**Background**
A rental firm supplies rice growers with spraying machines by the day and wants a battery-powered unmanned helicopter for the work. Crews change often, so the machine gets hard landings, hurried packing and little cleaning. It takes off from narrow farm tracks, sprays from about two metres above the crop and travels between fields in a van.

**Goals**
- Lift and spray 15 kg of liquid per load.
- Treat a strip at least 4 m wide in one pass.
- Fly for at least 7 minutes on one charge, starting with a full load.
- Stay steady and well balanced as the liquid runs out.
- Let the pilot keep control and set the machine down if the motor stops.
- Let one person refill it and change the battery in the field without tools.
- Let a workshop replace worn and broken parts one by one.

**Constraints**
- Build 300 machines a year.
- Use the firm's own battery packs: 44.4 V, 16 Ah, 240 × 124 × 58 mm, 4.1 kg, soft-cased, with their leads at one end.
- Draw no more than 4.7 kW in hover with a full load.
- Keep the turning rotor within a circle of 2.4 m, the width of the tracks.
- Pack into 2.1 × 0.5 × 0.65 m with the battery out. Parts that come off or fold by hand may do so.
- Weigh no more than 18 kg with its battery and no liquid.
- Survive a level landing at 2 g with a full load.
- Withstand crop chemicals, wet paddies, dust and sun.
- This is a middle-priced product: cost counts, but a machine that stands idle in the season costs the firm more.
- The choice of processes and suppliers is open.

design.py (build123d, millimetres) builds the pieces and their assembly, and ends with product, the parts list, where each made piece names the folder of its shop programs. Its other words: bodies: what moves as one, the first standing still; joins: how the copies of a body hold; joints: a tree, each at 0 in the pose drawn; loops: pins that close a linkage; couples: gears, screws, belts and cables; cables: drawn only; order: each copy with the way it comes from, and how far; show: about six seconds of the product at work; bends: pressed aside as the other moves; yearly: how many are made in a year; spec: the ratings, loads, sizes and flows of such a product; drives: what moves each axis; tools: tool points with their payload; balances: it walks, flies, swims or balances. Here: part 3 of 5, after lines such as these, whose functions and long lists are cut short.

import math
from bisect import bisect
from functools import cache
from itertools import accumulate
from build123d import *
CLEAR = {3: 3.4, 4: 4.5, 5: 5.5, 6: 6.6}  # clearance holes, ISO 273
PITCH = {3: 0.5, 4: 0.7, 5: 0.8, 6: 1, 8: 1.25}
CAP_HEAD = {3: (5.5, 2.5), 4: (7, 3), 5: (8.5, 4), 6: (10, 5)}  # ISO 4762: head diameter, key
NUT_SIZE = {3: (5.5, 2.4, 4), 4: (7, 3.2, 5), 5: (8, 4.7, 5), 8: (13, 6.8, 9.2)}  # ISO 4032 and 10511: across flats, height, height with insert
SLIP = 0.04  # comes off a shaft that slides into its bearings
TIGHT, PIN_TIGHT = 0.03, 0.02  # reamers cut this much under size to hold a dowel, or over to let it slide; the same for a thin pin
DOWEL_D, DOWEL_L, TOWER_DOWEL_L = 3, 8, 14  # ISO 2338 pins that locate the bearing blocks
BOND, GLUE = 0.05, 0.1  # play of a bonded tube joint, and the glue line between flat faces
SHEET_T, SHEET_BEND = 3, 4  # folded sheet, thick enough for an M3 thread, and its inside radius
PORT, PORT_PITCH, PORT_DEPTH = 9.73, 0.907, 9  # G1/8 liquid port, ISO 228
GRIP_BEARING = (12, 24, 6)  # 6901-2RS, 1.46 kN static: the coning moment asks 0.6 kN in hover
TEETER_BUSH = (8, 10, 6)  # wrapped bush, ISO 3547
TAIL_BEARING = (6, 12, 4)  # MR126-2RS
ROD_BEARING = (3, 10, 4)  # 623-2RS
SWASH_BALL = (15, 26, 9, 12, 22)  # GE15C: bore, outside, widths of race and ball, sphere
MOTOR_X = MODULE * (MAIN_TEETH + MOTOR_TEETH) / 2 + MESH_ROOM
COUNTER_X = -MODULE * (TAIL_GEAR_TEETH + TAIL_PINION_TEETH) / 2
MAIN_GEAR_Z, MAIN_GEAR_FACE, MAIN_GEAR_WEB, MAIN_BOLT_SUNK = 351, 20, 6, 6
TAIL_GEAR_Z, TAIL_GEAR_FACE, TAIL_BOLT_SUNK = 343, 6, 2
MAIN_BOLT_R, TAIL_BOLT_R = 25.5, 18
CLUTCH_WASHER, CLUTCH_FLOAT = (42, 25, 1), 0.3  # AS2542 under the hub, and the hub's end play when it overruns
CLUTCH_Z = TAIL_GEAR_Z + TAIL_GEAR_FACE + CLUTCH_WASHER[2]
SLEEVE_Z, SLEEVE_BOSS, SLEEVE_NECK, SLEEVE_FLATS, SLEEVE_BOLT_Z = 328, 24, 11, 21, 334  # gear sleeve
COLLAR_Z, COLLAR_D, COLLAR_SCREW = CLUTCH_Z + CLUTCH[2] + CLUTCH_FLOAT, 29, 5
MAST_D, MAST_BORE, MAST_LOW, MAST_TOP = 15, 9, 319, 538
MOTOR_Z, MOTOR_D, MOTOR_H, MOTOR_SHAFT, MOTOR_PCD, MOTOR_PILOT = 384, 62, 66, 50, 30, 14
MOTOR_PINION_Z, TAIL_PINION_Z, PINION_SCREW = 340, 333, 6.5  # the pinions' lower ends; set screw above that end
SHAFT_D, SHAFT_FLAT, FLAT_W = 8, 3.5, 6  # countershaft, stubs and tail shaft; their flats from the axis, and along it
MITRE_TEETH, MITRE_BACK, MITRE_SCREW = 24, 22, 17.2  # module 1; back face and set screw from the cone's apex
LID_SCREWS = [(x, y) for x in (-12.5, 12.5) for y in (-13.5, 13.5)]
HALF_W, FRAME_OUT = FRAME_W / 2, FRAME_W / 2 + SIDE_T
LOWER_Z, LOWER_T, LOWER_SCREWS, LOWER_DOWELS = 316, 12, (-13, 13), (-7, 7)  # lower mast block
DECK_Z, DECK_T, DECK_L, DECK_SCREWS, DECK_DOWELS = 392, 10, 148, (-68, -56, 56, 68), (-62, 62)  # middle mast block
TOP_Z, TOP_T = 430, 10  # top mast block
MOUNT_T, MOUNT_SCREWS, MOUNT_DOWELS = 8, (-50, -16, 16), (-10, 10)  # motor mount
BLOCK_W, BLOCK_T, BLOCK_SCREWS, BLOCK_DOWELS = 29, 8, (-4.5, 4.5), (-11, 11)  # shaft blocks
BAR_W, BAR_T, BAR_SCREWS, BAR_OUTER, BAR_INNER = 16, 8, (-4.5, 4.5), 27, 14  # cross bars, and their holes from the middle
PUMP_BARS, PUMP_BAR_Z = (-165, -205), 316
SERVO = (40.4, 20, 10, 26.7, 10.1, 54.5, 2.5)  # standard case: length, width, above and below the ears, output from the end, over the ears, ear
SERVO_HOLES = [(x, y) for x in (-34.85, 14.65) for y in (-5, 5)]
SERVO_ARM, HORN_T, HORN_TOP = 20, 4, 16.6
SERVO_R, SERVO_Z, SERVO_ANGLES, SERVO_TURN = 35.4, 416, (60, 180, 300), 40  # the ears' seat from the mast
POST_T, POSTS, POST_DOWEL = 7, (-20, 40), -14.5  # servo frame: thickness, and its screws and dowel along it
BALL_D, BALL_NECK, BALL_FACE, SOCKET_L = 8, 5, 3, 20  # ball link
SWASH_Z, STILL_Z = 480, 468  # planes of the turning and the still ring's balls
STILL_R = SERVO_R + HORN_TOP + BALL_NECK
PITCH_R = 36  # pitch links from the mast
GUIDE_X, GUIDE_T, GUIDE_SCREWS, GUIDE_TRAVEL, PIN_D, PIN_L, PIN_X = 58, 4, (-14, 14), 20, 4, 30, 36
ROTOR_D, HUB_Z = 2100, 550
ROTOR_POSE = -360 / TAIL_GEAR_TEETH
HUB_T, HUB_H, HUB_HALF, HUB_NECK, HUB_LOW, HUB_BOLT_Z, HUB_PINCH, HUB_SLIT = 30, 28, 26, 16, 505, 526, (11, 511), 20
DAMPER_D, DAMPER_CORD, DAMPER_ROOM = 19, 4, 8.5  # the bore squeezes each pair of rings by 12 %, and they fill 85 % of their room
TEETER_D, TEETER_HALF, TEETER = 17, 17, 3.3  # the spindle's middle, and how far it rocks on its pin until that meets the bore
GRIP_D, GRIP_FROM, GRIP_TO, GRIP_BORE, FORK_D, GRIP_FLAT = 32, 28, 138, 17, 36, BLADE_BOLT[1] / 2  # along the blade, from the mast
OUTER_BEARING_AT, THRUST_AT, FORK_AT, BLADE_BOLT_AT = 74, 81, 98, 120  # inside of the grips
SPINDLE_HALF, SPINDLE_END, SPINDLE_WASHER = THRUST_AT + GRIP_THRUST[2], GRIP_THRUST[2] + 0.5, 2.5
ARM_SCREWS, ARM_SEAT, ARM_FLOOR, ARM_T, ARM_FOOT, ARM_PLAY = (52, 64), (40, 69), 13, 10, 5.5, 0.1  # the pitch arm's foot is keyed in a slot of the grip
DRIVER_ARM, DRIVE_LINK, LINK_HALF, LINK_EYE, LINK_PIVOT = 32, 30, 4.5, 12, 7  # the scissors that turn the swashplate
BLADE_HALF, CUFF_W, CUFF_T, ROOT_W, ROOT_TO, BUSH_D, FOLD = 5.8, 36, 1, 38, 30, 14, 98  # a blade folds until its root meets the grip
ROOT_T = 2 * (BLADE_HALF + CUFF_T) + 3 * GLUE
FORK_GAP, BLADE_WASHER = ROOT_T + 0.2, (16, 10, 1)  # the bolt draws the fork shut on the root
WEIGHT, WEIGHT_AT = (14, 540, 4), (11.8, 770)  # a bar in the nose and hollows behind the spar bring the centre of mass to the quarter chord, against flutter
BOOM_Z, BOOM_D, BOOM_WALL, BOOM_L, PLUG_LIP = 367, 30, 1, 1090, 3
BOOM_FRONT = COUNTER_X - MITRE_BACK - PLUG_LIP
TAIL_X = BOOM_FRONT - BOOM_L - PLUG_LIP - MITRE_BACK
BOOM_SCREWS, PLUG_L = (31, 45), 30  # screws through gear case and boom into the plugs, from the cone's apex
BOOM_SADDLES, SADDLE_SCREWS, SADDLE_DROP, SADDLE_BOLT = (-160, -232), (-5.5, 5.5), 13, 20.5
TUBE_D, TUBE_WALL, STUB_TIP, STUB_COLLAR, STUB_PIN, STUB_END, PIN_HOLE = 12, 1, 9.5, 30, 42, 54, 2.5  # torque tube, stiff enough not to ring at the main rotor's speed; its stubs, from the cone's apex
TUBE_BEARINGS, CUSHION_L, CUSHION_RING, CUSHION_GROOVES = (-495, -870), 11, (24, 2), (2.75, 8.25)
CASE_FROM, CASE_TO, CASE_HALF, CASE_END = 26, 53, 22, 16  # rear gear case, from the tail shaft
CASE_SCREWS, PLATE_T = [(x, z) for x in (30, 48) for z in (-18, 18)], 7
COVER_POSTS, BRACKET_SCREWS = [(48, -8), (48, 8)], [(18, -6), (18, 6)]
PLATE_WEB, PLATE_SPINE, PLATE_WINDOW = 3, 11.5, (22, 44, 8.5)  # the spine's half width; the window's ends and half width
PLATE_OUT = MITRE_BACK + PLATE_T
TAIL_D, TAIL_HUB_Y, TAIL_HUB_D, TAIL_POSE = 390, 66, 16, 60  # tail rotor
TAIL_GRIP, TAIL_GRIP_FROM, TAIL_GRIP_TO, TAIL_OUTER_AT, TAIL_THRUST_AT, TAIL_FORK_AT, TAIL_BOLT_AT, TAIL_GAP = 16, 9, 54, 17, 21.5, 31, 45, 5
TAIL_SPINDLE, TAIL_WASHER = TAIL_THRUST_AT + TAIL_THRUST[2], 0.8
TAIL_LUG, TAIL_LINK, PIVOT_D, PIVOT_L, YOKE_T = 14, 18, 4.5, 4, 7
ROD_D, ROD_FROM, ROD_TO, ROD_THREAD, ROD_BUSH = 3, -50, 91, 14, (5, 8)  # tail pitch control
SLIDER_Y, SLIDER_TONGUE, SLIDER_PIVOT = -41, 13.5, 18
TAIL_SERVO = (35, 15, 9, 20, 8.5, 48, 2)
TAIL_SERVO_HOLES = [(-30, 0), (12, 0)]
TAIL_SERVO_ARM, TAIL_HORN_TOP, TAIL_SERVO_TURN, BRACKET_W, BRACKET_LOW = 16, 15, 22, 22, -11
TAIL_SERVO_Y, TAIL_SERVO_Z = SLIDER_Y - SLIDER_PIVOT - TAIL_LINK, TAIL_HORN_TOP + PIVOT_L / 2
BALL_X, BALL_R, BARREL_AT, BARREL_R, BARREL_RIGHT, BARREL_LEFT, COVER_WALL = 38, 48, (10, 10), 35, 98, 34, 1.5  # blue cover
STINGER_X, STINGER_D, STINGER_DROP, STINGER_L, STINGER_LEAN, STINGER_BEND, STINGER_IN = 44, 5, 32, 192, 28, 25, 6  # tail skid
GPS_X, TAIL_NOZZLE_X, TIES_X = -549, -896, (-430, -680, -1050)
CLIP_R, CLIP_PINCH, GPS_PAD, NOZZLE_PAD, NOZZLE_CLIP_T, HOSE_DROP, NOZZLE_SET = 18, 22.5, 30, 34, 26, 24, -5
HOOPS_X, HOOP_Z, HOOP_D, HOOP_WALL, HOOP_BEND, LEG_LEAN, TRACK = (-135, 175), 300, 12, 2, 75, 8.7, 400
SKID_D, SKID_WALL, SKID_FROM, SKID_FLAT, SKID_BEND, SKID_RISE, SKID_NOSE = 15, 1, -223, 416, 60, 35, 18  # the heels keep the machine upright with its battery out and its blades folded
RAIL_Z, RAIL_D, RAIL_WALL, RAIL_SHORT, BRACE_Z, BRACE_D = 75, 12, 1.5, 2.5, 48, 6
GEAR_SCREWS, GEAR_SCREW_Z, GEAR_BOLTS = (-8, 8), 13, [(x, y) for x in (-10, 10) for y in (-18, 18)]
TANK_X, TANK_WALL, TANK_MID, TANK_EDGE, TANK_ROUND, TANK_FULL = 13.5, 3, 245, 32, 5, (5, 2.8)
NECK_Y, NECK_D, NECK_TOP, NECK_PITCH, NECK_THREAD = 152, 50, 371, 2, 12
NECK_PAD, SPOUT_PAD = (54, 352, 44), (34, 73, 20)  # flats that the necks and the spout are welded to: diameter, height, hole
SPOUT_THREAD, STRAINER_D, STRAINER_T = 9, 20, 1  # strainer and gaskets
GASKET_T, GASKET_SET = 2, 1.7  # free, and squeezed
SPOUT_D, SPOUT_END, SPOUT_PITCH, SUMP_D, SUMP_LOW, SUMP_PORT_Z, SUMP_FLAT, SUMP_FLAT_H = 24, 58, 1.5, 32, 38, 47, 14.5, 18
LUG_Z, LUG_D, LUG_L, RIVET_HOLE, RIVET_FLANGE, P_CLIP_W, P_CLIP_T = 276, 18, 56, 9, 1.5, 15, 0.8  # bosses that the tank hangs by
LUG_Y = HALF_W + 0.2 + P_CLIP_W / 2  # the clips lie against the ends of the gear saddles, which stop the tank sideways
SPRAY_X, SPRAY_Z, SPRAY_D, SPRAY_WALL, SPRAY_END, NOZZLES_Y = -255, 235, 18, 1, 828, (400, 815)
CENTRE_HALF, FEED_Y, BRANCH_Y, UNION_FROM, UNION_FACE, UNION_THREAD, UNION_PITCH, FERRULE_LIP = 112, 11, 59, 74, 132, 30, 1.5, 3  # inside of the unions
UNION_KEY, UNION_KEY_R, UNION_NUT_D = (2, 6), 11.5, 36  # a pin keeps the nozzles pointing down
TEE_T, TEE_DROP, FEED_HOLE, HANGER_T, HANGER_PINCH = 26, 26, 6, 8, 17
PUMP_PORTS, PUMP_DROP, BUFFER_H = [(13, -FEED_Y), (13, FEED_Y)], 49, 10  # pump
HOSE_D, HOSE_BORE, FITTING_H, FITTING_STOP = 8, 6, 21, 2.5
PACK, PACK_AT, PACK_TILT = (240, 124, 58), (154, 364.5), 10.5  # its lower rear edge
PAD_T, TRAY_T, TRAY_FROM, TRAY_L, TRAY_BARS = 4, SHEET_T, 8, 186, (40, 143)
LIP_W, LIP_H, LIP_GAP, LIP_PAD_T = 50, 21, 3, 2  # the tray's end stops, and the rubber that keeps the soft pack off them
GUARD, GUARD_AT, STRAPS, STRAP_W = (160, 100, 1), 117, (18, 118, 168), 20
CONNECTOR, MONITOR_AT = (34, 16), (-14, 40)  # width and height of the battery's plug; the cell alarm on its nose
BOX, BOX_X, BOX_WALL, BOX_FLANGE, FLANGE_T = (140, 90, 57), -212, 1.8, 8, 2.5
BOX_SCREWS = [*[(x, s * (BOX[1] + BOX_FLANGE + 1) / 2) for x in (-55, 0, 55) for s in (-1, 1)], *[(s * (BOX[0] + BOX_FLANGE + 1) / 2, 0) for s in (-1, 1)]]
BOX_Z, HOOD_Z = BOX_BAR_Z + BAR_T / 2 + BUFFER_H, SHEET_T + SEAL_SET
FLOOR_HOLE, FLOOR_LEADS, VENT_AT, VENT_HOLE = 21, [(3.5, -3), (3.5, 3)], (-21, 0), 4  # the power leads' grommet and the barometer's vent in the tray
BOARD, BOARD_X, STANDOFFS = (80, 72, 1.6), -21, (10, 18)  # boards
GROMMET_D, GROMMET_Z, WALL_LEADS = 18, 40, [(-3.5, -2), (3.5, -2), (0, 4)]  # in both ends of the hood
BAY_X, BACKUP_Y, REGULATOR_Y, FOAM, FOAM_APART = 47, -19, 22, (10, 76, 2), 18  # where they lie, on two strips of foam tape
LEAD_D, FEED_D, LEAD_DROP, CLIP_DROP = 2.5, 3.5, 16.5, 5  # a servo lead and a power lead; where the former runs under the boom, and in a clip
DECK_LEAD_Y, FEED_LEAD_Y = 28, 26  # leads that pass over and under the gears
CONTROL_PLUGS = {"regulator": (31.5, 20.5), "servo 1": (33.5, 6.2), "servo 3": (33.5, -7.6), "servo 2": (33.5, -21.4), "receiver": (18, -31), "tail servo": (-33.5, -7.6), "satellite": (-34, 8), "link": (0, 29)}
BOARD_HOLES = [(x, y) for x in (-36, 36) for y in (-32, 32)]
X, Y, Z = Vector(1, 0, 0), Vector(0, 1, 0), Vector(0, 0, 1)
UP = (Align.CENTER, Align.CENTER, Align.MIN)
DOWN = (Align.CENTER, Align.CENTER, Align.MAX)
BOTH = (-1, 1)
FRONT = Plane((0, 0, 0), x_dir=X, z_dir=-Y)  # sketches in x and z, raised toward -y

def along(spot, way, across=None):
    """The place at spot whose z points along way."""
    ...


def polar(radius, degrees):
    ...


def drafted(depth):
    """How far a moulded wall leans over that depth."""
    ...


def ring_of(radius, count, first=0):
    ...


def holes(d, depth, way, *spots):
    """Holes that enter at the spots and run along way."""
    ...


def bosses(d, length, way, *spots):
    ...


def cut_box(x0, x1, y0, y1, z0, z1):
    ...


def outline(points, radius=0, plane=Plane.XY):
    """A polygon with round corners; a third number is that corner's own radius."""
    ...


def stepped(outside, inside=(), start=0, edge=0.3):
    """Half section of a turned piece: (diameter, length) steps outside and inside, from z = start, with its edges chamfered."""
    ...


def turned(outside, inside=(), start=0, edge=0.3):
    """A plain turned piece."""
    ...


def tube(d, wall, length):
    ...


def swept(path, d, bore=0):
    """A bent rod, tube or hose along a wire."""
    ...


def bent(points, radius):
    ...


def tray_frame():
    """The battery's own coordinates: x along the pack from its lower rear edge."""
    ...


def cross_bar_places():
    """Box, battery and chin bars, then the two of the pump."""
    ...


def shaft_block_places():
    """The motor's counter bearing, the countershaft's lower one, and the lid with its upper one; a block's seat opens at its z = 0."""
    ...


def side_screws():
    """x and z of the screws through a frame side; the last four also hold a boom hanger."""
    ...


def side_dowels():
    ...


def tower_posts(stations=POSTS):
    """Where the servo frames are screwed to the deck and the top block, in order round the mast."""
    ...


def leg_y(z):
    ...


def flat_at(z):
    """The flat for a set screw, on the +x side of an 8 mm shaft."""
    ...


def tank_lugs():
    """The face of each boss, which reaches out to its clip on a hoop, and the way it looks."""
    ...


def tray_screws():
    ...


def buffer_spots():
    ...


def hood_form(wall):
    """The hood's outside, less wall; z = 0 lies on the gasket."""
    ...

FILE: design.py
def make_box_hood():
    with BuildPart() as hood:
        add(hood_form(0))
        add(hood_form(BOX_WALL), mode=Mode.SUBTRACT)
        holes(GROMMET_D, BOX[0], X, (-BOX[0] / 2, 0, GROMMET_Z - HOOD_Z))
        holes(CLEAR[3], FLANGE_T, Z, *BOX_SCREWS)
    return hood.part


def bare_board():
    with BuildPart() as board:
        Box(*BOARD, align=UP)
        holes(3.2, BOARD[2], Z, *BOARD_HOLES)
    return board.part


def make_power_board():
    return bare_board()


def make_control_board():
    with BuildPart() as board:
        add(bare_board())
        holes(3, BOARD[2], Z, *[(x + math.copysign(0.35, x), y) for name, (x, y) in CONTROL_PLUGS.items() if "servo" in name])  # pegs of the servos' sockets
    return board.part


# ---------------------------------------------------------------- standard parts
def hexagon(flats, z0, z1, mode=Mode.ADD):
    extrude(outline(ring_of(flats / math.sqrt(3), 6), 0, Plane.XY.offset(z0)), z1 - z0, mode=mode)


@cache
def cap_screw(d, length):
    head, key = CAP_HEAD[d]
    with BuildPart() as screw:
        revolve(stepped([(d, length), (head, d)], start=-length, edge=0.08 * d), Axis.Z)
        hexagon(key, 0.45 * d, d, Mode.SUBTRACT)
    return screw.part


@cache
def button_screw(length):
    """ISO 7380, M3."""
    with BuildPart() as screw:
        revolve(outline([(0, -length), (1.2, -length), (1.5, 0.3 - length), (1.5, 0), (2.85, 0), (2.85, 0.3), (2.4, 1.2, 2), (1.2, 1.65), (0, 1.65)], 0, Plane.XZ), Axis.Z)
        hexagon(2, 0.6, 2, Mode.SUBTRACT)
    return screw.part


def shoulder_screw(size):
    """The shoulder's end lies on z = 0, and the thread points down."""
    d, length, male, threaded, neck, neck_l, relief, head, height, key, socket = size
    with BuildPart() as screw:
        with Locations((0, 0, length + height)):
            Cylinder(head / 2, height, align=DOWN)
        chamfer(screw.edges().group_by(Axis.Z)[-1], 0.04 * head)
        with BuildSketch(Plane.XY.offset(length + height)):
            RegularPolygon(key / 2, 6, major_radius=False)
        extrude(amount=-socket, mode=Mode.SUBTRACT)
        with Locations((0, 0, length)):
            Cylinder(0.47 * d, relief, align=DOWN)
        with Locations((0, 0, length - relief)):
            Cylinder(d / 2, length - relief, align=DOWN)  # the ground shoulder
        chamfer(screw.edges().group_by(Axis.Z)[0], 0.03 * d)
        Cylinder(neck / 2, neck_l, align=DOWN)
        with Locations((0, 0, -neck_l)):
            Cylinder(male / 2, threaded - neck_l, align=DOWN)
        chamfer(screw.edges().group_by(Axis.Z)[0], 0.6 * PITCH[male])
    return screw.part


@cache
def set_screw(length):
    """ISO 4026, M4."""
    with BuildPart() as screw:
        revolve(stepped([(4, length)], start=-length, edge=0.4), Axis.Z)
        hexagon(2, -1.5, 0, Mode.SUBTRACT)
    return screw.part


@cache
def nut(d, insert=True):
    flats, height, overall = NUT_SIZE[d]
    with BuildPart() as piece:
        hexagon(flats, 0, height)
        if insert:
            Cylinder(0.47 * flats, overall, align=UP)
        holes(d, overall, Z, (0, 0))
    return piece.part


def ring(outside, bore, thickness):
    return tube(outside, (outside - bore) / 2, thickness)


def stud(d, length):
    return turned([(d, length)], start=-length)


def o_ring(bore, cord):
    with BuildPart() as piece:
        Torus((bore + cord) / 2, cord / 2)
    return piece.part


@cache
def inner_ring(size):
    bore, outside, width = size
    rim = bore + 0.32 * (outside - bore)
    return turned([(rim, width / 3 - 0.02), (rim - 0.7, width / 3 + 0.04), (rim, width / 3 - 0.02)], [(bore, width)], edge=0)


@cache
def outer_ring(size):
    """With the balls, which run in the inner ring's groove, and both seals, which lie a little below its faces."""
    bore, outside, width = size
    race, seal = outside - 0.3 * (outside - bore), bore + 0.32 * (outside - bore) + 0.1
    return turned([(outside, width)], [(race, 0.3), (seal, width / 3 - 0.3), (seal - 0.7, width / 3), (seal, width / 3 - 0.3), (race, 0.3)], edge=0)


def thrust_seat(size):
    """The housing washer with the cage."""
    return ring(size[1] - 0.1, size[0] + 0.2, size[2] * 0.7 - 0.03)


def thrust_race(size):
    return turned([(size[1] - 0.2, size[2] * 0.3)], [(size[0], size[2] * 0.3)], start=size[2] * 0.7, edge=0)


def make_swash_ball():
    bore, _, _, width, sphere = SWASH_BALL
    with BuildPart() as ball:
        Sphere(sphere / 2)
        Box(sphere, sphere, width, mode=Mode.INTERSECT)
        Cylinder(bore / 2, width, mode=Mode.SUBTRACT)
    return ball.part


def make_swash_race():
    _, outside, width, _, sphere = SWASH_BALL
    with BuildPart() as race:
        Cylinder(outside / 2, width)
        Sphere(sphere / 2 + 0.03, mode=Mode.SUBTRACT)
    return race.part


@cache
def make_link_ball():
    """Origin at its centre; the neck toward -z seats on the lever."""
    with BuildPart() as ball:
        Sphere(BALL_D / 2)
        Box(BALL_D, BALL_D, 2 * BALL_FACE, mode=Mode.INTERSECT)
        Cylinder(2.3, BALL_NECK, align=DOWN)
        Cylinder(1.5, 2 * BALL_D, mode=Mode.SUBTRACT)
    return ball.part


@cache
def make_link_socket():
    """Its shank points along +y."""
    with BuildPart() as socket:
        Cylinder(5.6, 3.4)
        bosses(3.4, 8, Y, (0, 0, 0))
        with Locations(along((0, 5, 0), Y)):
            Cone(1.7, 3, 4, align=UP)
        bosses(6, SOCKET_L - 9, Y, (0, 9, 0))
        Sphere(BALL_D / 2 + 0.03, mode=Mode.SUBTRACT)
        holes(3, 10.5, -Y, (0, SOCKET_L, 0))
    return socket.part


@cache
def make_mitre_gear():
    """Module 1, bore 8; the cone's apex is the origin."""
    pitch, lean = MITRE_TEETH / 2, math.sqrt(0.5)
    gap = [(-1.2, 0.48), (0, 0.85), (1.1, 1.4), (1.1, -1.4), (0, -0.85), (-1.2, -0.48)]  # height over the pitch cone, half width
    heel = [Vector(pitch + h * lean, w, pitch - h * lean) for h, w in gap]
    cutter = Solid.make_loft([Wire.make_polygon([p * k for p in heel]) for k in (0.6, 1.1)])
    with BuildPart() as gear:
        revolve(outline([(4, 9.2), (7.6, 9.2), (8.9, 7.9), (12.7, 11.3), (10.6, 13.4), (9, 13.4), (9, MITRE_BACK - 1), (5.2, MITRE_BACK - 1), (5.2, MITRE_BACK), (4, MITRE_BACK)], 0, Plane.XZ), Axis.Z)
        with PolarLocations(0, MITRE_TEETH, 180 / MITRE_TEETH):
            add(cutter, mode=Mode.SUBTRACT)
        holes(4, 10, X, (0, 0, MITRE_SCREW))
    return gear.part


def make_motor_base():
    """Base, stator and the lug of the three leads; z = 0 is the mounting face."""
    with BuildPart() as base:
        revolve(stepped([(MOTOR_PILOT - SLIP, 2), (MOTOR_D - 2, 10), (MOTOR_D - 12, MOTOR_H - 20)], [(SHAFT_D + 0.1, MOTOR_H - 8)], start=-2), Axis.Z)
        with Locations((MOTOR_D / 2, 0, 0)):
            Box(13, 22, 8, align=UP)
        holes(4, 8, Z, *ring_of(MOTOR_PCD / 2, 4, 45))
    return base.part


def make_motor_bell():
    with BuildPart() as bell:
        revolve(outline([(0, -MOTOR_SHAFT), (3.6, -MOTOR_SHAFT), (3.98, 0.4 - MOTOR_SHAFT), (3.98, MOTOR_H - 9.9), (MOTOR_D / 2 - 5.5, MOTOR_H - 9.9), (MOTOR_D / 2 - 5.5, 10.5), (MOTOR_D / 2, 10.5),
                         (MOTOR_D / 2, MOTOR_H - 7), (MOTOR_D / 2 - 5, MOTOR_H - 2), (8, MOTOR_H - 2), (7, MOTOR_H), (0, MOTOR_H)], 0, Plane.XZ), Axis.Z)
        holes(9, 10, -Z, *[(*p, MOTOR_H) for p in ring_of(18, 6)])  # cooling air
        flat_at(MOTOR_PINION_Z + PINION_SCREW - MOTOR_Z)
    return bell.part


def servo_case(size, spots, hole):
    """The ears' underside is z = 0 and the output's axis z."""
    length, width, up, down, output, ears, ear = size
    with BuildPart() as case:
        with BuildSketch(Plane.XY.offset(-down)):
            with Locations((output - length / 2, 0)):
                RectangleRounded(length, width, 1.5)
        extrude(amount=up + down)
        with BuildSketch():
            with Locations((output - length / 2, 0)):
                RectangleRounded(ears, width, 1.5)
        extrude(amount=ear)
        bosses(13, 1.5, Z, (0, 0, up))
        holes(6, 4, Z, (0, 0, up - 2.5))
        holes(hole, ear, Z, *spots)
    return case.part


def servo_output(size, arm, top):
    """Spline, metal arm along +x and its screw."""
    with BuildPart() as output:
        bosses(5.9, top - size[2] + 2.4, Z, (0, 0, size[2] - 2.4))
        with BuildSketch(Plane.XY.offset(top - HORN_T)):
            Circle(5.5)
            with Locations((arm / 2, 0)):
                SlotCenterToCenter(arm, 7)
        extrude(amount=HORN_T)
        bosses(5.4, 1.4, Z, (0, 0, top))
        holes(3, HORN_T, -Z, (arm, 0, top))
    return output.part


def make_battery():
    with BuildPart() as pack:
        with Locations((PACK[0] / 2, 0, 0)):
            Box(*PACK, align=UP)
        fillet(pack.edges(), 5)
    return pack.part


def strap(top):
    """A hook-and-loop band round the tray and the pack, up to z = top."""
    low, w, corner = -PAD_T - TRAY_T, PACK[1] / 2, 5
    with BuildPart() as band:
        for t, mode in ((1.2, Mode.ADD), (0, Mode.SUBTRACT)):
            extrude(outline([(-w - t, low - t, t), (w + t, low - t, t), (w + t, top + t, corner + t), (-w - t, top + t, corner + t)], 0, Plane.YZ), STRAP_W / 2, both=True, mode=mode)
    return band.part


def make_speed_controller():
    """Hangs by two ears under the two battery bars."""
    span = TRAY_BARS[1] - TRAY_BARS[0]
    with BuildPart() as controller:
        Box(span - 18, 52, 26, align=DOWN)
        fillet(controller.edges().filter_by(Axis.Z), 4)
        for y in (-22, -17, -12, 12, 17, 22):
            cut_box(-span, span, y - 1.2, y + 1.2, -26, -23)  # cooling ribs
        Box(span + 10, 38, 2, align=DOWN)
        holes(CLEAR[3], 2, -Z, *[(s * span / 2, y * BAR_INNER) for s in BOTH for y in BOTH])
    return controller.part


def make_power_socket():
    with BuildPart() as socket:
        with Locations((3, 0, 0)):
            Box(26, *CONNECTOR, align=DOWN)
        with BuildSketch():
            SlotCenterToCenter(2 * BAR_OUTER, 9, rotation=90)
        extrude(amount=-3)
        holes(CLEAR[3], 3, -Z, *[(0, s * BAR_OUTER) for s in BOTH])
        extrude(plug_key(TIGHT), -14, mode=Mode.SUBTRACT)
    return socket.part


def plug_key(tight=0):
    half, low = CONNECTOR[0] / 2 - 1.5 - tight, 1.5 - CONNECTOR[1]
    return outline([(-half, low), (half - 3, low), (half, low + 3), (half, -4.5), (half - 3, -1.5), (-half, -1.5)], 0, Plane.YZ.offset(16))


def make_power_plug():
    with BuildPart() as plug:
        with Locations((27, 0, 0)):
            Box(22, *CONNECTOR, align=DOWN)
        fillet(plug.edges().filter_by(Axis.X), 2)
        extrude(plug_key(), -13.5)
    return plug.part


def module(length, width, height):
    """A cased electronic unit that stands on z = 0."""
    with BuildPart() as unit:
        with BuildSketch():
            RectangleRounded(length, width, 2)
        extrude(amount=height)
    return unit.part


def make_antenna():
    with BuildPart() as puck:
        revolve(outline([(0, -8), (3, -8), (3, 0), (7, 0), (7, 3), (27, 3, 2), (27, 15, 7), (0, 16)], 0, Plane.XZ), Axis.Z)
    return puck.part


@cache
def make_buffer():
    return turned([(3, 6), (10, BUFFER_H)], [(0, BUFFER_H + 1), (3, 5)], start=-6, edge=0)


def standoff(length):
    with BuildPart() as post:
        hexagon(5.5, 0, length)
        Cylinder(1.5, 6, align=DOWN)
        holes(3, 6, -Z, (0, 0, length))
    return post.part


def grommet(wall, d, leads):
    """Sits in a wall under z = 0, and closes on each lead."""
    with BuildPart() as piece:
        revolve(stepped([(GROMMET_D + 2, 1.5), (GROMMET_D, wall), (GROMMET_D + 4, 1.5)], start=-wall - 1.5, edge=0.4), Axis.Z)
        holes(d, wall + 3, -Z, *[(*p, 1.5) for p in leads])
    return piece.part


def make_pump():
    """Hangs by its foot from z = 0; the head is forward, with both G1/8 ports underneath."""
    span = PUMP_BARS[0] - PUMP_BARS[1]
    with BuildPart() as pump:
        with Locations((13, 0, -3)):
            Box(40, 42, PUMP_DROP - 3, align=DOWN)
        fillet(pump.edges().filter_by(Axis.X), 3)
        bosses(40, 60, -X, (-7, 0, -24))
        with BuildSketch():
            RectangleRounded(span + 12, 2 * BAR_OUTER + 12, 5)
        extrude(amount=-3)
        holes(CLEAR[3], 3, -Z, *[(s * span / 2, y * BAR_OUTER) for s in BOTH for y in BOTH])
        holes(PORT, 8, Z, *[(x, y, -PUMP_DROP) for x, y in PUMP_PORTS])
        holes(HOSE_BORE, 20, Z, *[(x, y, -PUMP_DROP) for x, y in PUMP_PORTS])
        holes(12, 2 * FEED_Y + 8, Y, (PUMP_PORTS[0][0], -FEED_Y - 4, 22 - PUMP_DROP))  # valve chamber
    return pump.part


@cache
def make_push_fitting():
    with BuildPart() as fitting:
        revolve(stepped([(PORT, 6), (13.8, 18.5), (11, FITTING_H - 18.5)], start=-6), Axis.Z)
        hexagon(14, 0, 5)
        holes(HOSE_BORE, 30, Z, (0, 0, -6))
        holes(HOSE_D, 30, Z, (0, 0, FITTING_STOP))
    return fitting.part


def make_nozzle_body():
    """Seats on z = 0 and sprays along +z; the side boss holds the anti-drip valve."""
    with BuildPart() as nozzle:
        revolve(stepped([(PORT, 6), (17, 5), (22, 15), (16, 10)], start=-6, edge=0.6), Axis.Z)
        hexagon(17, 0, 5)
        bosses(14, 19, X, (0, 0, 12.5))
        holes(5, 36, Z, (0, 0, -6))
    return nozzle.part


def make_nozzle_cap():
    with BuildPart() as cap:
        revolve(stepped([(24, 15), (12, 7)], [(16, 9), (5, 11), (1.2, 2)], start=21, edge=1), Axis.Z)
        with Locations(*[(s * 13, 0, 22) for s in BOTH]):
            Box(5, 4, 13, align=UP)  # wings
    return cap.part


def make_strainer():
    with BuildPart() as strainer:
        Cylinder(STRAINER_D / 2, STRAINER_T, align=UP)
        holes(3, STRAINER_T, Z, (0, 0), *ring_of(4.4, 6))
    return strainer.part


def make_rivet_nut():
    return turned([(RIVET_HOLE - 0.1, 19), (13, RIVET_FLANGE)], [(0, 1), (6, 12), (7, 6 + RIVET_FLANGE)], start=-19, edge=0)

def make_p_clip():
    """Round a tube along y; its tabs hang down on the -x side."""
    r, t, drop = HOOP_D / 2, P_CLIP_T, HOOP_Z - LUG_Z
    with BuildPart() as clip:
        with BuildSketch(FRONT):
            Circle(r + t)
            with Locations((-r, 0)):
                Rectangle(2 * t, drop + 8, align=(Align.CENTER, Align.MAX))
                Rectangle(0.04, drop + 8, align=(Align.MIN, Align.MAX), mode=Mode.SUBTRACT)  # where its two ends meet
            Circle(r, mode=Mode.SUBTRACT)
        extrude(amount=P_CLIP_W / 2, both=True)
        holes(6.4, 2 * t, -X, (t - r, 0, -drop))
    return clip.part


def cable_tie(d, drop):
    """Round the boom and a hose or lead of diameter d under it."""
    def loop(t):
        lean = math.degrees(math.asin((BOOM_D - d) / 2 / drop))
        (a, b), (c, e) = polar(BOOM_D / 2 + t, -lean), polar(d / 2 + t, -lean)
        with BuildSketch(Plane.YZ) as face:
            Circle(BOOM_D / 2 + t)
            with Locations((0, -drop)):
                Circle(d / 2 + t)
            Polygon((a, b), (-a, b), (-c, e - drop), (c, e - drop), align=None)
        return face.sketch

    with BuildPart() as tie:
        extrude(loop(1), 2, both=True)
        with Locations((0, BOOM_D / 2 + 2, 0)):
            Box(6, 4, 6)
        extrude(loop(0), 3, both=True, mode=Mode.SUBTRACT)
    return tie.part


def make_lead_clip():
    """Sticks on z = 0; the lead runs along x."""
    with BuildPart() as clip:
        Box(10, 10, 1.5, align=UP)
        Box(5, 6.4, CLIP_DROP + 3.2, align=UP)
        holes(3.8, 5, X, (-2.5, 0, CLIP_DROP))
    return clip.part


def pump_place():
    return Pos(sum(PUMP_BARS) / 2, 0, PUMP_BAR_Z - BAR_T / 2 - BUFFER_H)


def pump_port(k):
    return (pump_place() * Pos(*PUMP_PORTS[k], -PUMP_DROP)).position


def make_suction_hose():
    port, sump = pump_port(0) - Z * FITTING_STOP, Vector(TANK_X - SUMP_FLAT - FITTING_STOP, 0, SUMP_PORT_Z)
    return swept(bent([port, port - Z * 45, (-202, -10, 112), (-150, -8, 66), (-85, 0, SUMP_PORT_Z), sump], 45), HOSE_D, HOSE_BORE)


def make_pressure_hose():
    port, tee, low = pump_port(1) - Z * FITTING_STOP, Vector(SPRAY_X, FEED_Y, SPRAY_Z - TEE_DROP - FITTING_STOP), 140
    return swept(bent([port, (port.X, FEED_Y, low), (tee.X, FEED_Y, low), tee], 40), HOSE_D, HOSE_BORE)


def make_tail_hose():
    run, end = BOOM_Z - HOSE_DROP, TAIL_NOZZLE_X + NOZZLE_CLIP_T / 2 + FITTING_STOP
    return swept(bent([(SPRAY_X, BRANCH_Y, SPRAY_Z + TEE_DROP + FITTING_STOP), (SPRAY_X, BRANCH_Y, run), (-330, 0, run), (end, 0, run)], 40), HOSE_D, HOSE_BORE)


# ---------------------------------------------------------------- where every copy stands
def flipped(z):
    return Pos(0, 0, z) * Rot(180, 0, 0)


def each(frames, *places):
    return [frame * place for frame in frames for place in places]


def radial(z, reach, angle=0):
    """A screw that points at the z axis, with its origin that far from it."""
    return Rot(0, 0, angle) * along((reach, 0, z), X)


def link_ends(a, b):
    """The sockets of a ball link between the balls at places a and b."""
    ends = []
    for here, there in ((a, b), (b, a)):
        run, axis = (there.position - here.position).normalized(), Plane(here).z_dir
        axis = (axis - run * axis.dot(run)).normalized()
        ends.append(along(here.position, axis, run.cross(axis)))
    return ends


def scissors():
    """The places of a driver arm and of its drive link, in the head's coordinates."""
    pivot, ball = Vector(0, HUB_PINCH[0], HUB_PINCH[1] - HUB_Z), Vector(0, PITCH_R, SWASH_Z - HUB_Z)
    span = (ball - pivot).length
    way = (ball - pivot).normalized().rotate(Axis.X, math.degrees(math.acos((span**2 + DRIVER_ARM**2 - DRIVE_LINK**2) / (2 * span * DRIVER_ARM))))
    elbow = pivot + way * DRIVER_ARM
    return along(pivot + X * (HUB_T / 2 + LINK_HALF), X, way), along(elbow, -X, (ball - elbow).cross(X))


HOME = Location()
ROTOR = Rot(0, 0, ROTOR_POSE)
HEAD = ROTOR * Pos(0, 0, HUB_Z)
ARMS = [HEAD, HEAD * Rot(0, 0, 180)]
SPANS = [arm * along((0, 0, 0), Y, X) for arm in ARMS]
BLADES = each(ARMS, Pos(0, BLADE_BOLT_AT, 0))
SWASH = ROTOR * Pos(0, 0, SWASH_Z)
DRIVERS, DRIVE_LINKS = (each(ARMS, place) for place in scissors())
LINK_PIVOTS = each([*DRIVE_LINKS, *DRIVERS], Pos(0, 0, -LINK_HALF))
PITCH_BALLS = each(ARMS, along((PITCH_R, 0, SWASH_Z - HUB_Z), X, Y))
ARM_BALLS = each(ARMS, along((PITCH_R, 0, 0), -Y, X))
DRIVER_BALLS = each(ARMS, along((0, PITCH_R, SWASH_Z - HUB_Z), Y, X))
PITCH_SOCKETS = [link_ends(a, b) for a, b in zip(PITCH_BALLS, ARM_BALLS)]
SERVO_FRAMES = [Rot(0, 0, a) * along((SERVO_R, 0, SERVO_Z), X, Y) for a in SERVO_ANGLES]
SERVOS = each(SERVO_FRAMES, Pos(SERVO_ARM, 0, 0))
HORN_BALLS = each(SERVO_FRAMES, Pos(0, 0, HORN_TOP + BALL_NECK))
STILL_BALLS = [Rot(0, 0, a) * along((STILL_R, 0, STILL_Z), X, Y) for a in SERVO_ANGLES]
SERVO_SOCKETS = [link_ends(a, b) for a, b in zip(HORN_BALLS, STILL_BALLS)]
BALLS = [*HORN_BALLS, *STILL_BALLS, *PITCH_BALLS, *ARM_BALLS, *DRIVER_BALLS]
MOTOR = Pos(MOTOR_X, 0, MOTOR_Z)
COUNTER = Pos(COUNTER_X, 0, TAIL_PINION_Z)
TAIL = Pos(TAIL_X, 0, BOOM_Z)
HALF_TOOTH = Rot(0, 0, 180 / MITRE_TEETH)
BOOM_ENDS = [along((COUNTER_X, 0, BOOM_Z), -X, Z), along((TAIL_X, 0, BOOM_Z), X, Z)]
TUBE_ENDS = [BOOM_ENDS[0] * HALF_TOOTH, BOOM_ENDS[1] * HALF_TOOTH.inverse()]
TAIL_ROTOR = TAIL * Rot(0, TAIL_POSE, 0)
TAIL_SHAFT = TAIL_ROTOR * along((0, 0, 0), Y, X)
MITRES = [Pos(COUNTER_X, 0, BOOM_Z), *TUBE_ENDS, TAIL_SHAFT]
TAIL_ARMS = each([TAIL_ROTOR * Pos(0, TAIL_HUB_Y, 0)], HOME, Rot(0, 180, 0))
TAIL_BLADES = each(TAIL_ARMS, along((0, 0, TAIL_BOLT_AT), Y, -X))
TAIL_PLATES = [TAIL * along((0, s * MITRE_BACK, 0), s * Y, X) for s in BOTH]
TAIL_SERVO_AT = TAIL * along((TAIL_SERVO_ARM, TAIL_SERVO_Y, TAIL_SERVO_Z), -Z, -Y)
SLIDER = TAIL * along((0, SLIDER_Y, 0), -Y, X)
TAIL_PIVOTS = [*each(TAIL_ARMS, along((TAIL_LUG, 0, TAIL_GRIP_FROM), -Z), along((TAIL_LUG, TAIL_LINK, TAIL_GRIP_FROM - PIVOT_L), Z)),
               TAIL * along((0, SLIDER_Y - SLIDER_PIVOT, -PIVOT_L / 2), Z), TAIL * along((0, TAIL_SERVO_Y, PIVOT_L / 2), -Z)]
TUBE_BEARING_PLACES = [along((x, 0, BOOM_Z), -X) for x in TUBE_BEARINGS]
BOOM_PLUGS = each(BOOM_ENDS, Pos(0, 0, MITRE_BACK))
SHAFT_BEARINGS = [*shaft_block_places(), *BOOM_PLUGS, *TAIL_PLATES]
MAST_BEARINGS = [flipped(LOWER_Z + LOWER_T), Pos(0, 0, DECK_Z), flipped(TOP_Z + TOP_T)]
CLIPS = [Pos(GPS_X, 0, BOOM_Z), Pos(TAIL_NOZZLE_X, 0, BOOM_Z)]
SPRAY = along((SPRAY_X, 0, SPRAY_Z), Y, -Z)
SPRAY_SIDES = [along((SPRAY_X, 0, SPRAY_Z), s * Y, -Z) for s in BOTH]
TEES = [*each(SPRAY_SIDES, *[Pos(0, 0, y) for y in NOZZLES_Y]), SPRAY * Pos(0, 0, FEED_Y), SPRAY * Pos(0, 0, BRANCH_Y) * Rot(0, 0, 180)]
TEE_PORTS = each(TEES, along((TEE_DROP, 0, 0), X, Y))
NOZZLES = [*TEE_PORTS[:4], CLIPS[1] * along((NOZZLE_SET, 0, -NOZZLE_PAD), -Z, Y)]
HANGERS = [along((SPRAY_X, y, SPRAY_Z), -Y, X) for y in (-FRAME_OUT, FRAME_OUT + HANGER_T)]
TANK = Pos(TANK_X, 0, 0)
SUMP = TANK * Rot(0, 0, 180)
LUGS = [TANK * along(spot, way) for spot, way in tank_lugs()]
TRAY = tray_frame()
BARS = cross_bar_places()
BOX_AT = Pos(BOX_X, 0, BOX_Z)
BOX_ENDS = [BOX_AT * along((s * (BOX[0] / 2 - drafted(GROMMET_Z - HOOD_Z)), 0, GROMMET_Z), s * X, s * Y) for s in (1, -1)]
BAY = BOX_AT * Pos(BAY_X, 0, SHEET_T + FOAM[2])
BOARD_POSTS = [BOX_AT * Pos(BOARD_X + x, y, SHEET_T) for x, y in BOARD_HOLES]
CHIN = BARS[4] * Pos(0, 0, -BAR_T / 2)
CONTROLLER = TRAY * Pos(sum(TRAY_BARS) / 2, 0, -PAD_T - TRAY_T - BAR_T)
ESC_HALF = (TRAY_BARS[1] - TRAY_BARS[0]) / 2 - 9
FUSE = CONTROLLER * along((ESC_HALF, 0, -16), X, Y)
SIDE_SCREWS = side_screws()

PLACES = {
    # frame
    "Frame side": [along((0, y, 0), -Y, X) for y in (FRAME_OUT, -HALF_W)],
    "Frame screw": [along((x, s * FRAME_OUT, z), s * Y) for s in (1, -1) for x, z in SIDE_SCREWS[:-4]],
    "Frame dowel": [along((x, s * (FRAME_OUT - DOWEL_L), z), s * Y) for s in (1, -1) for x, z in side_dowels()],
    "Lower block": [Pos(0, 0, LOWER_Z)],
    "Mast deck": [Pos(0, 0, DECK_Z)],
    "Top block": [Pos(0, 0, TOP_Z)],
    "Servo frame": SERVO_FRAMES,
    "Tower screw": [along((*p, z), way) for z, way in ((DECK_Z, -Z), (TOP_Z + TOP_T, Z)) for p in tower_posts()],
    "Tower dowel": [along((*p, z), way) for z, way in ((DECK_Z + TOWER_DOWEL_L, -Z), (TOP_Z + TOP_T - TOWER_DOWEL_L, Z)) for p in tower_posts([POST_DOWEL])],
    "Swash guide": [along((GUIDE_X, 0, TOP_Z + TOP_T / 2), X, Y)],
    "Guide screw": [along((GUIDE_X + GUIDE_T, y, TOP_Z + TOP_T / 2), X) for y in GUIDE_SCREWS],
    "Motor mount": [MOTOR * Pos(0, 0, -MOUNT_T)],
    "Shaft block": shaft_block_places()[:2],
    "Bevel lid": shaft_block_places()[2:],
    "Bevel case": MITRES[:1],
    "Lid screw": each(shaft_block_places()[2:], *[Pos(x, y, BLOCK_T) for x, y in LID_SCREWS]),
    "Cross bar": BARS,
    "Boom saddle": [Pos(x, 0, BOOM_Z) for x in BOOM_SADDLES],
    "Boom cap": [Pos(x, 0, BOOM_Z) for x in BOOM_SADDLES],
    "Boom cap screw": [Pos(x, s * SADDLE_BOLT, BOOM_Z + 12) for x in BOOM_SADDLES for s in BOTH],
    "Gear saddle": [Pos(x, 0, HOOP_Z) for x in HOOPS_X],
    "Gear cap": [Pos(x, 0, HOOP_Z) for x in HOOPS_X],
    "Gear cap screw": [along((x + u, v, HOOP_Z - 9.5), -Z) for x in HOOPS_X for u, v in GEAR_BOLTS],
    # landing gear
    "Hoop": [Pos(x, 0, 0) for x in HOOPS_X],
    "Skid": [Pos(SKID_FROM, s * TRACK / 2, SKID_D / 2) * Rot(s * LEG_LEAN, 0, 0) for s in BOTH],
    "Side rail": [Pos(sum(HOOPS_X) / 2, s * leg_y(RAIL_Z), RAIL_Z) * Rot(s * LEG_LEAN, 0, 0) * along((0, 0, 0), X, Z) for s in BOTH],
    "Gear brace": [along((HOOPS_X[0], 0, BRACE_Z), Y, Z)],
    # main drive
    "Mast": [ROTOR * Pos(0, 0, MAST_LOW)],
    "Mast bearing inner": MAST_BEARINGS,
    "Mast bearing outer": MAST_BEARINGS,
    "Gear sleeve": [ROTOR * Pos(0, 0, SLEEVE_Z)],
    "Mast bolt": [ROTOR * radial(SLEEVE_BOLT_Z, SLEEVE_FLATS / 2)],
    "Hub bolt": [ROTOR * radial(HUB_BOLT_Z, HUB_T / 2)],
    "Mast nut": [ROTOR * radial(SLEEVE_BOLT_Z, SLEEVE_FLATS / 2, 180), ROTOR * radial(HUB_BOLT_Z, HUB_T / 2, 180)],
    "Tail drive gear": [ROTOR * Pos(0, 0, TAIL_GEAR_Z)],
    "Tail gear screw": [ROTOR * Pos(*p, TAIL_GEAR_Z + TAIL_GEAR_FACE - TAIL_BOLT_SUNK) for p in ring_of(TAIL_BOLT_R, 4, 45)],
    "Main gear": [Pos(0, 0, MAIN_GEAR_Z)],
    "Main gear screw": [along((*p, MAIN_GEAR_Z + MAIN_BOLT_SUNK), -Z) for p in ring_of(MAIN_BOLT_R, 6)],
    "Clutch hub": [Pos(0, 0, CLUTCH_Z)],
    "Roller clutch": [Pos(0, 0, CLUTCH_Z)],
    "Clutch inner ring": [Pos(0, 0, CLUTCH_Z)],
    "Clutch washer": [Pos(0, 0, CLUTCH_Z - CLUTCH_WASHER[2])],
    "Mast collar": [Pos(0, 0, COLLAR_Z)],
    "Collar screw": [radial(COLLAR_Z + COLLAR_SCREW, (MAST_D - SLIP) / 2 + 6, a) for a in (0, 90)],
    "Motor base": [MOTOR],
    "Motor bell": [MOTOR],
    "Motor screw": [MOTOR * along((*p, 4 - MOUNT_T), -Z) for p in ring_of(MOTOR_PCD / 2, 4, 45)],
    "Motor pinion": [Pos(MOTOR_X, 0, MOTOR_PINION_Z)],
    "Countershaft": [COUNTER],
    "Tail pinion": [COUNTER],
    "Mitre gear": MITRES,
    "Gear set screw": [*each([Pos(MOTOR_X, 0, MOTOR_PINION_Z), COUNTER], radial(PINION_SCREW, SHAFT_FLAT + 5)), *each(MITRES, radial(MITRE_SCREW, SHAFT_FLAT + 5))],
    "Shaft bearing inner": SHAFT_BEARINGS,
    "Shaft bearing outer": SHAFT_BEARINGS,
    # servos and swashplate
    "Servo case": SERVOS,
    "Servo output": each(SERVOS, Rot(0, 0, 180)),
    "Servo screw": each(SERVOS, *[Pos(x, y, SERVO[6]) for x, y in SERVO_HOLES]),
    "Link ball": BALLS,
    "Link socket": [*[ends[k] for links in (SERVO_SOCKETS, PITCH_SOCKETS) for k in (0, 1) for ends in links], *each(DRIVE_LINKS, Pos(0, -DRIVE_LINK, 0) * Rot(0, 90, 0))],
    "Ball screw": each(BALLS, Pos(0, 0, BALL_FACE)),
    "Link rod": [Rot(0, 0, a) * Pos(STILL_R, 0, (SERVO_Z + STILL_Z) / 2 + 15) for a in SERVO_ANGLES],
    "Still ring": [Pos(0, 0, STILL_Z)],
    "Race screw": [Pos(*polar(23.5, a), STILL_Z + 5) for a in SERVO_ANGLES],
    "Guide pin": [along((PIN_X, 0, STILL_Z), X)],
    "Guide shoe": [along((GUIDE_X + GUIDE_T / 2, 0, STILL_Z), X)],
    "Swash bearing inner": [flipped(STILL_Z + 5)],
    "Swash bearing outer": [flipped(STILL_Z + 5)],
    "Turning ring": [SWASH],
    "Swash ball": [SWASH],
    "Swash race": [SWASH],
    # head
    "Hub": [HEAD],
    "Hub pinch screw": each(DRIVERS, Pos(0, 0, LINK_HALF + 1.5)),
    "Spindle": SPANS[:1],
    "Teeter bush": each(ARMS, along((HUB_T / 2 - TEETER_BUSH[2], 0, 0), X)),
    "Teeter pin": [HEAD * along((-HUB_T / 2, 0, 0), X)],
    "Damper": each(SPANS, *[Pos(0, 0, TEETER_HALF + k * DAMPER_ROOM) for k in (0.25, 0.75)]),
    "Damper spacer": each(SPANS, Pos(0, 0, TEETER_HALF + DAMPER_ROOM)),
    "Blade grip": SPANS,
    "Grip bearing inner": each(SPANS, flipped(GRIP_FROM + GRIP_BEARING[2]), Pos(0, 0, OUTER_BEARING_AT)),
    "Grip bearing outer": each(SPANS, flipped(GRIP_FROM + GRIP_BEARING[2]), Pos(0, 0, OUTER_BEARING_AT)),
    "Grip sleeve": each(SPANS, Pos(0, 0, GRIP_FROM + GRIP_BEARING[2])),
    "Grip shim": each(SPANS, Pos(0, 0, OUTER_BEARING_AT + GRIP_BEARING[2])),
    "Grip thrust seat": each(SPANS, Pos(0, 0, THRUST_AT)),
    "Grip thrust race": each(SPANS, Pos(0, 0, THRUST_AT)),
    "Spindle washer": each(SPANS, Pos(0, 0, SPINDLE_HALF)),
    "Spindle screw": each(SPANS, Pos(0, 0, SPINDLE_HALF + SPINDLE_WASHER)),
    "Pitch arm": ARMS,
    "Arm screw": each(ARMS, *[along((ARM_FLOOR + ARM_FOOT, s, 0), X) for s in ARM_SCREWS]),
    "Pitch link rod": each(ARMS, Pos(PITCH_R, 0, 10 - SOCKET_L)),
    "Driver arm": DRIVERS,
    "Drive link": DRIVE_LINKS,
    "Link sleeve": LINK_PIVOTS,
    "Link screw": each(DRIVE_LINKS, Pos(0, 0, LINK_HALF + 1.5)),
    "Link stud": each(DRIVE_LINKS, along((0, SOCKET_L - DRIVE_LINK + 6, 0), Y)),
    "Main blade": each(BLADES, Pos(0, 0, GLUE / 2)),
    "Blade underside": each(BLADES, Pos(0, 0, -GLUE / 2)),
    "Blade weight": each(BLADES, along((WEIGHT_AT[0], WEIGHT_AT[1] - BLADE_BOLT_AT, 0), -Y, X)),
    "Root plate": each(BLADES, *[Rot(0, turn, 0) * Pos(0, 0, ROOT_T / 2 - CUFF_T) for turn in (0, 180)]),
    "Root bush": BLADES,
    "Cheek bush": each(BLADES, HOME, flipped(0)),
    "Blade bolt": each(BLADES, Pos(0, 0, -GRIP_FLAT)),
    "Blade washer": each(BLADES, flipped(-GRIP_FLAT)),
    "Blade nut": each(BLADES, flipped(-GRIP_FLAT - BLADE_WASHER[2])),
    # tail
    "Tail boom": [along((BOOM_FRONT, 0, BOOM_Z), -X, Z)],
    "Boom plug": BOOM_PLUGS,
    "Torque tube": [TUBE_ENDS[0] * Pos(0, 0, STUB_COLLAR)],
    "Tube stub": TUBE_ENDS,
    "Stub pin": each(TUBE_ENDS, radial(STUB_PIN, -TUBE_D / 2)),
    "Tube bearing inner": TUBE_BEARING_PLACES,
    "Tube bearing outer": TUBE_BEARING_PLACES,
    "Bearing cushion": TUBE_BEARING_PLACES,
    "Cushion ring": each(TUBE_BEARING_PLACES, *[Pos(0, 0, z) for z in CUSHION_GROOVES]),
    "Tail clamp": [TAIL],
    "Tail clamp screw": [TAIL * Pos(s, 0, CASE_HALF) for s in BOOM_SCREWS],
    "Boom screw": [MITRES[0] * Pos(-BOOM_SCREWS[0], 0, CASE_HALF)],
    "Tail plate": TAIL_PLATES,
    "Tail plate screw": each(TAIL_PLATES, *[Pos(x, z, PLATE_WEB) for x, z in CASE_SCREWS]),
    "Tail shaft": [TAIL_SHAFT],
    "Rod bush": [TAIL_SHAFT * flipped(ROD_BUSH[1] - PLATE_OUT), TAIL_SHAFT * Pos(0, 0, TAIL_HUB_Y + TAIL_HUB_D / 2 - ROD_BUSH[1])],
    "Pitch rod": [TAIL_SHAFT * Pos(0, 0, ROD_FROM)],
    "Rod nut": [TAIL_SHAFT * Pos(0, 0, SLIDER_Y), TAIL_SHAFT * flipped(SLIDER_Y - ROD_BEARING[2]), TAIL_SHAFT * Pos(0, 0, TAIL_HUB_Y + TAIL_LINK + YOKE_T / 2)],
    "Rod bearing inner": [SLIDER],
    "Rod bearing outer": [SLIDER],
    "Pitch slider": [SLIDER],
    "Pitch yoke": [TAIL_ARMS[0] * Pos(0, TAIL_LINK, 0)],
    "Tail link": [*each(TAIL_ARMS, along((TAIL_LUG, 0, TAIL_GRIP_FROM - PIVOT_L / 2), Z, Y)), TAIL * along((0, TAIL_SERVO_Y, 0), Z, Y)],
    "Pivot sleeve": TAIL_PIVOTS,
    "Pivot screw": each(TAIL_PIVOTS, Pos(0, 0, PIVOT_L + 1)),
    "Servo bracket": [TAIL],
    "Bracket screw": [TAIL * along((x, -PLATE_OUT - SHEET_T, z), -Y) for x, z in BRACKET_SCREWS],
    "Tail servo case": [TAIL_SERVO_AT],
    "Tail servo output": [TAIL_SERVO_AT * Rot(0, 0, 90)],
    "Tail servo screw": [TAIL_SERVO_AT * Pos(x, y, TAIL_SERVO[6]) for x, y in TAIL_SERVO_HOLES],
    "Tail hub": TAIL_ARMS[:1],
    "Tail hub screw": [TAIL_ARMS[0] * radial(0, SHAFT_FLAT + 4), TAIL_ARMS[1] * radial(0, (SHAFT_D - SLIP) / 2 + 4)],
    "Tail grip": TAIL_ARMS,
    "Tail bearing inner": each(TAIL_ARMS, flipped(TAIL_GRIP_FROM + TAIL_BEARING[2]), Pos(0, 0, TAIL_OUTER_AT)),
    "Tail bearing outer": each(TAIL_ARMS, flipped(TAIL_GRIP_FROM + TAIL_BEARING[2]), Pos(0, 0, TAIL_OUTER_AT)),
    "Tail shim": each(TAIL_ARMS, Pos(0, 0, TAIL_OUTER_AT + TAIL_BEARING[2])),
    "Tail thrust seat": each(TAIL_ARMS, Pos(0, 0, TAIL_THRUST_AT)),
    "Tail thrust race": each(TAIL_ARMS, Pos(0, 0, TAIL_THRUST_AT)),
    "Tail spindle washer": each(TAIL_ARMS, Pos(0, 0, TAIL_SPINDLE)),
    "Tail spindle screw": each(TAIL_ARMS, Pos(0, 0, TAIL_SPINDLE + TAIL_WASHER)),
    "Tail blade": TAIL_BLADES,
    "Tail cheek bush": each(TAIL_BLADES, HOME, flipped(0)),
    "Tail blade bolt": each(TAIL_BLADES, Pos(0, 0, -TAIL_GRIP / 2)),
    "Tail blade washer": each(TAIL_BLADES, flipped(-TAIL_GRIP / 2)),
    "Tail blade nut": each(TAIL_BLADES, flipped(-TAIL_GRIP / 2 - TAIL_WASHER)),
    "Tail skid": [TAIL * Pos(STINGER_X, 0, STINGER_IN - CASE_HALF)],
    "Tail skid nut": [TAIL * along((STINGER_X, 0, -CASE_HALF), -Z)],
    "Tail cover right": [TAIL],
    "Tail cover left": [TAIL],
    "Cover screw": each(TAIL_PLATES, *[Pos(x, z, PLATE_T + COVER_WALL) for x, z in COVER_POSTS]),
    "Antenna clip": CLIPS[:1],
    "Nozzle clip": CLIPS[1:],
    "Clip screw": each(CLIPS, Pos(0, CLIP_PINCH, 6)),
    "Satellite receiver": [CLIPS[0] * Pos(0, 0, GPS_PAD)],
    "Hose tie": [Pos(x, 0, BOOM_Z) for x in TIES_X[:2]],
    "Lead tie": [Pos(TIES_X[2], 0, BOOM_Z)],
    # spray system
    "Tank": [TANK],
    "Filler neck": [TANK * Pos(0, s * NECK_Y, NECK_PAD[1]) for s in BOTH],
    "Tank spout": [TANK * flipped(SPOUT_PAD[1])],
    "Filler cap": [TANK * Pos(0, s * NECK_Y, NECK_TOP + GASKET_SET) for s in BOTH],
    "Cap gasket": [TANK * Pos(0, s * NECK_Y, NECK_TOP + GASKET_SET - GASKET_T) for s in BOTH],
    "Sump cap": [SUMP],
    "Strainer": [SUMP * Pos(0, 0, SPOUT_END - GASKET_SET - STRAINER_T)],
    "Sump gasket": [SUMP * Pos(0, 0, SPOUT_END - GASKET_SET)],
    "Rivet nut": LUGS,
    "Tank screw": each(LUGS, Pos(0, 0, RIVET_FLANGE + 2 * P_CLIP_T)),
    "P-clip": [Pos(x, s * LUG_Y, HOOP_Z) * Rot(0, 0, turn) for x, turn in zip(HOOPS_X, (180, 0)) for s in BOTH],
    "Boom hanger": HANGERS,
    "Hanger screw": [along((x, s * (FRAME_OUT + HANGER_T), z), s * Y) for s in BOTH for x, z in SIDE_SCREWS[-4:]],
    "Hanger pinch screw": each(HANGERS, along((-7, -HANGER_PINCH, HANGER_T / 2), -X)),
    "Centre tube": [SPRAY],
    "Spray tube": SPRAY_SIDES,
    "Spray tee": TEES,
    "Union socket": SPRAY_SIDES,
    "Union pin": each(SPRAY_SIDES, Pos(UNION_KEY_R, 0, UNION_FACE + FERRULE_LIP - 0.7 - UNION_KEY[1])),
    "Union ferrule": SPRAY_SIDES,
    "Union ring": each(SPRAY_SIDES, Pos(0, 0, UNION_FACE - 9)),
    "Union nut": SPRAY_SIDES,
    "End plug": each(SPRAY_SIDES, Pos(0, 0, SPRAY_END)),
    "Nozzle body": NOZZLES,
    "Nozzle cap": NOZZLES,
    "Pump": [pump_place()],
    "Buffer": [*each(BARS[:2], *[Pos(0, s * BAR_OUTER, BAR_T / 2) for s in BOTH]), *each(BARS[5:], *[along((0, s * BAR_OUTER, -BAR_T / 2), -Z) for s in BOTH])],
    "Buffer screw": [*[BOX_AT * Pos(x, y, SHEET_T) for x, y in buffer_spots()], *each(BARS[5:], *[along((0, s * BAR_OUTER, -BAR_T / 2 - BUFFER_H - 3), -Z) for s in BOTH])],
    "Hose fitting": [*[along(pump_port(k), -Z) for k in (0, 1)], SUMP * along((SUMP_FLAT, 0, SUMP_PORT_Z), X), *TEE_PORTS[4:], CLIPS[1] * along((NOZZLE_CLIP_T / 2, 0, -HOSE_DROP), X, Y)],
    "Suction hose": [HOME],
    "Pressure hose": [HOME],
    "Tail hose": [HOME],
    # battery and electronics
    "Battery tray": [TRAY * Pos(0, 0, -PAD_T - TRAY_T)],
    "Tray screw": [TRAY * Pos(s, y, -PAD_T) for s, y in tray_screws()],
    "Battery pad": [TRAY * Pos(0, 0, -PAD_T)],
    "Lip pad": [TRAY * along((PACK[0] / 2 + s * (PACK[0] / 2 + LIP_GAP), 0, (LIP_H + SHEET_BEND - TRAY_T) / 2 - PAD_T), -s * X, Y) for s in BOTH],
    "Battery": [TRAY],
    "Strap guard": [TRAY * Pos(GUARD_AT, 0, PACK[2])],
    "Rear strap": [TRAY * Pos(STRAPS[0], 0, 0)],
    "Front strap": [TRAY * Pos(s, 0, 0) for s in STRAPS[1:]],
    "Cell monitor": [TRAY * along((PACK[0], *MONITOR_AT), X, Y)],
    "Speed controller": [CONTROLLER],
    "Controller screw": [CONTROLLER * along((s * (TRAY_BARS[1] - TRAY_BARS[0]) / 2, y * BAR_INNER, -2), -Z) for s in BOTH for y in BOTH],
    "Fuse holder": [FUSE],
    "Lead clip": [*[Pos(x, DECK_LEAD_Y, 0) * flipped(DECK_Z) for x in (28, -55)], *[Pos(s * 13, FEED_LEAD_Y, 0) * flipped(LOWER_Z) for s in BOTH]],
    "Power socket": [CHIN],
    "Socket screw": [CHIN * along((0, s * BAR_OUTER, -3), -Z) for s in BOTH],
    "Power plug": [CHIN],
    "Box tray": [BOX_AT],
    "Box gasket": [BOX_AT * Pos(0, 0, SHEET_T)],
    "Vent patch": [BOX_AT * Pos(*VENT_AT, SHEET_T)],
    "Box hood": [BOX_AT * Pos(0, 0, HOOD_Z)],
    "Hood screw": [BOX_AT * Pos(x, y, HOOD_Z + FLANGE_T) for x, y in BOX_SCREWS],
    "Grommet": BOX_ENDS[:1],
    "Rear grommet": BOX_ENDS[1:],
    "Floor grommet": [BOX_AT * Pos(FLOOR_HOLE, 0, SHEET_T)],
    "Lower standoff": BOARD_POSTS,
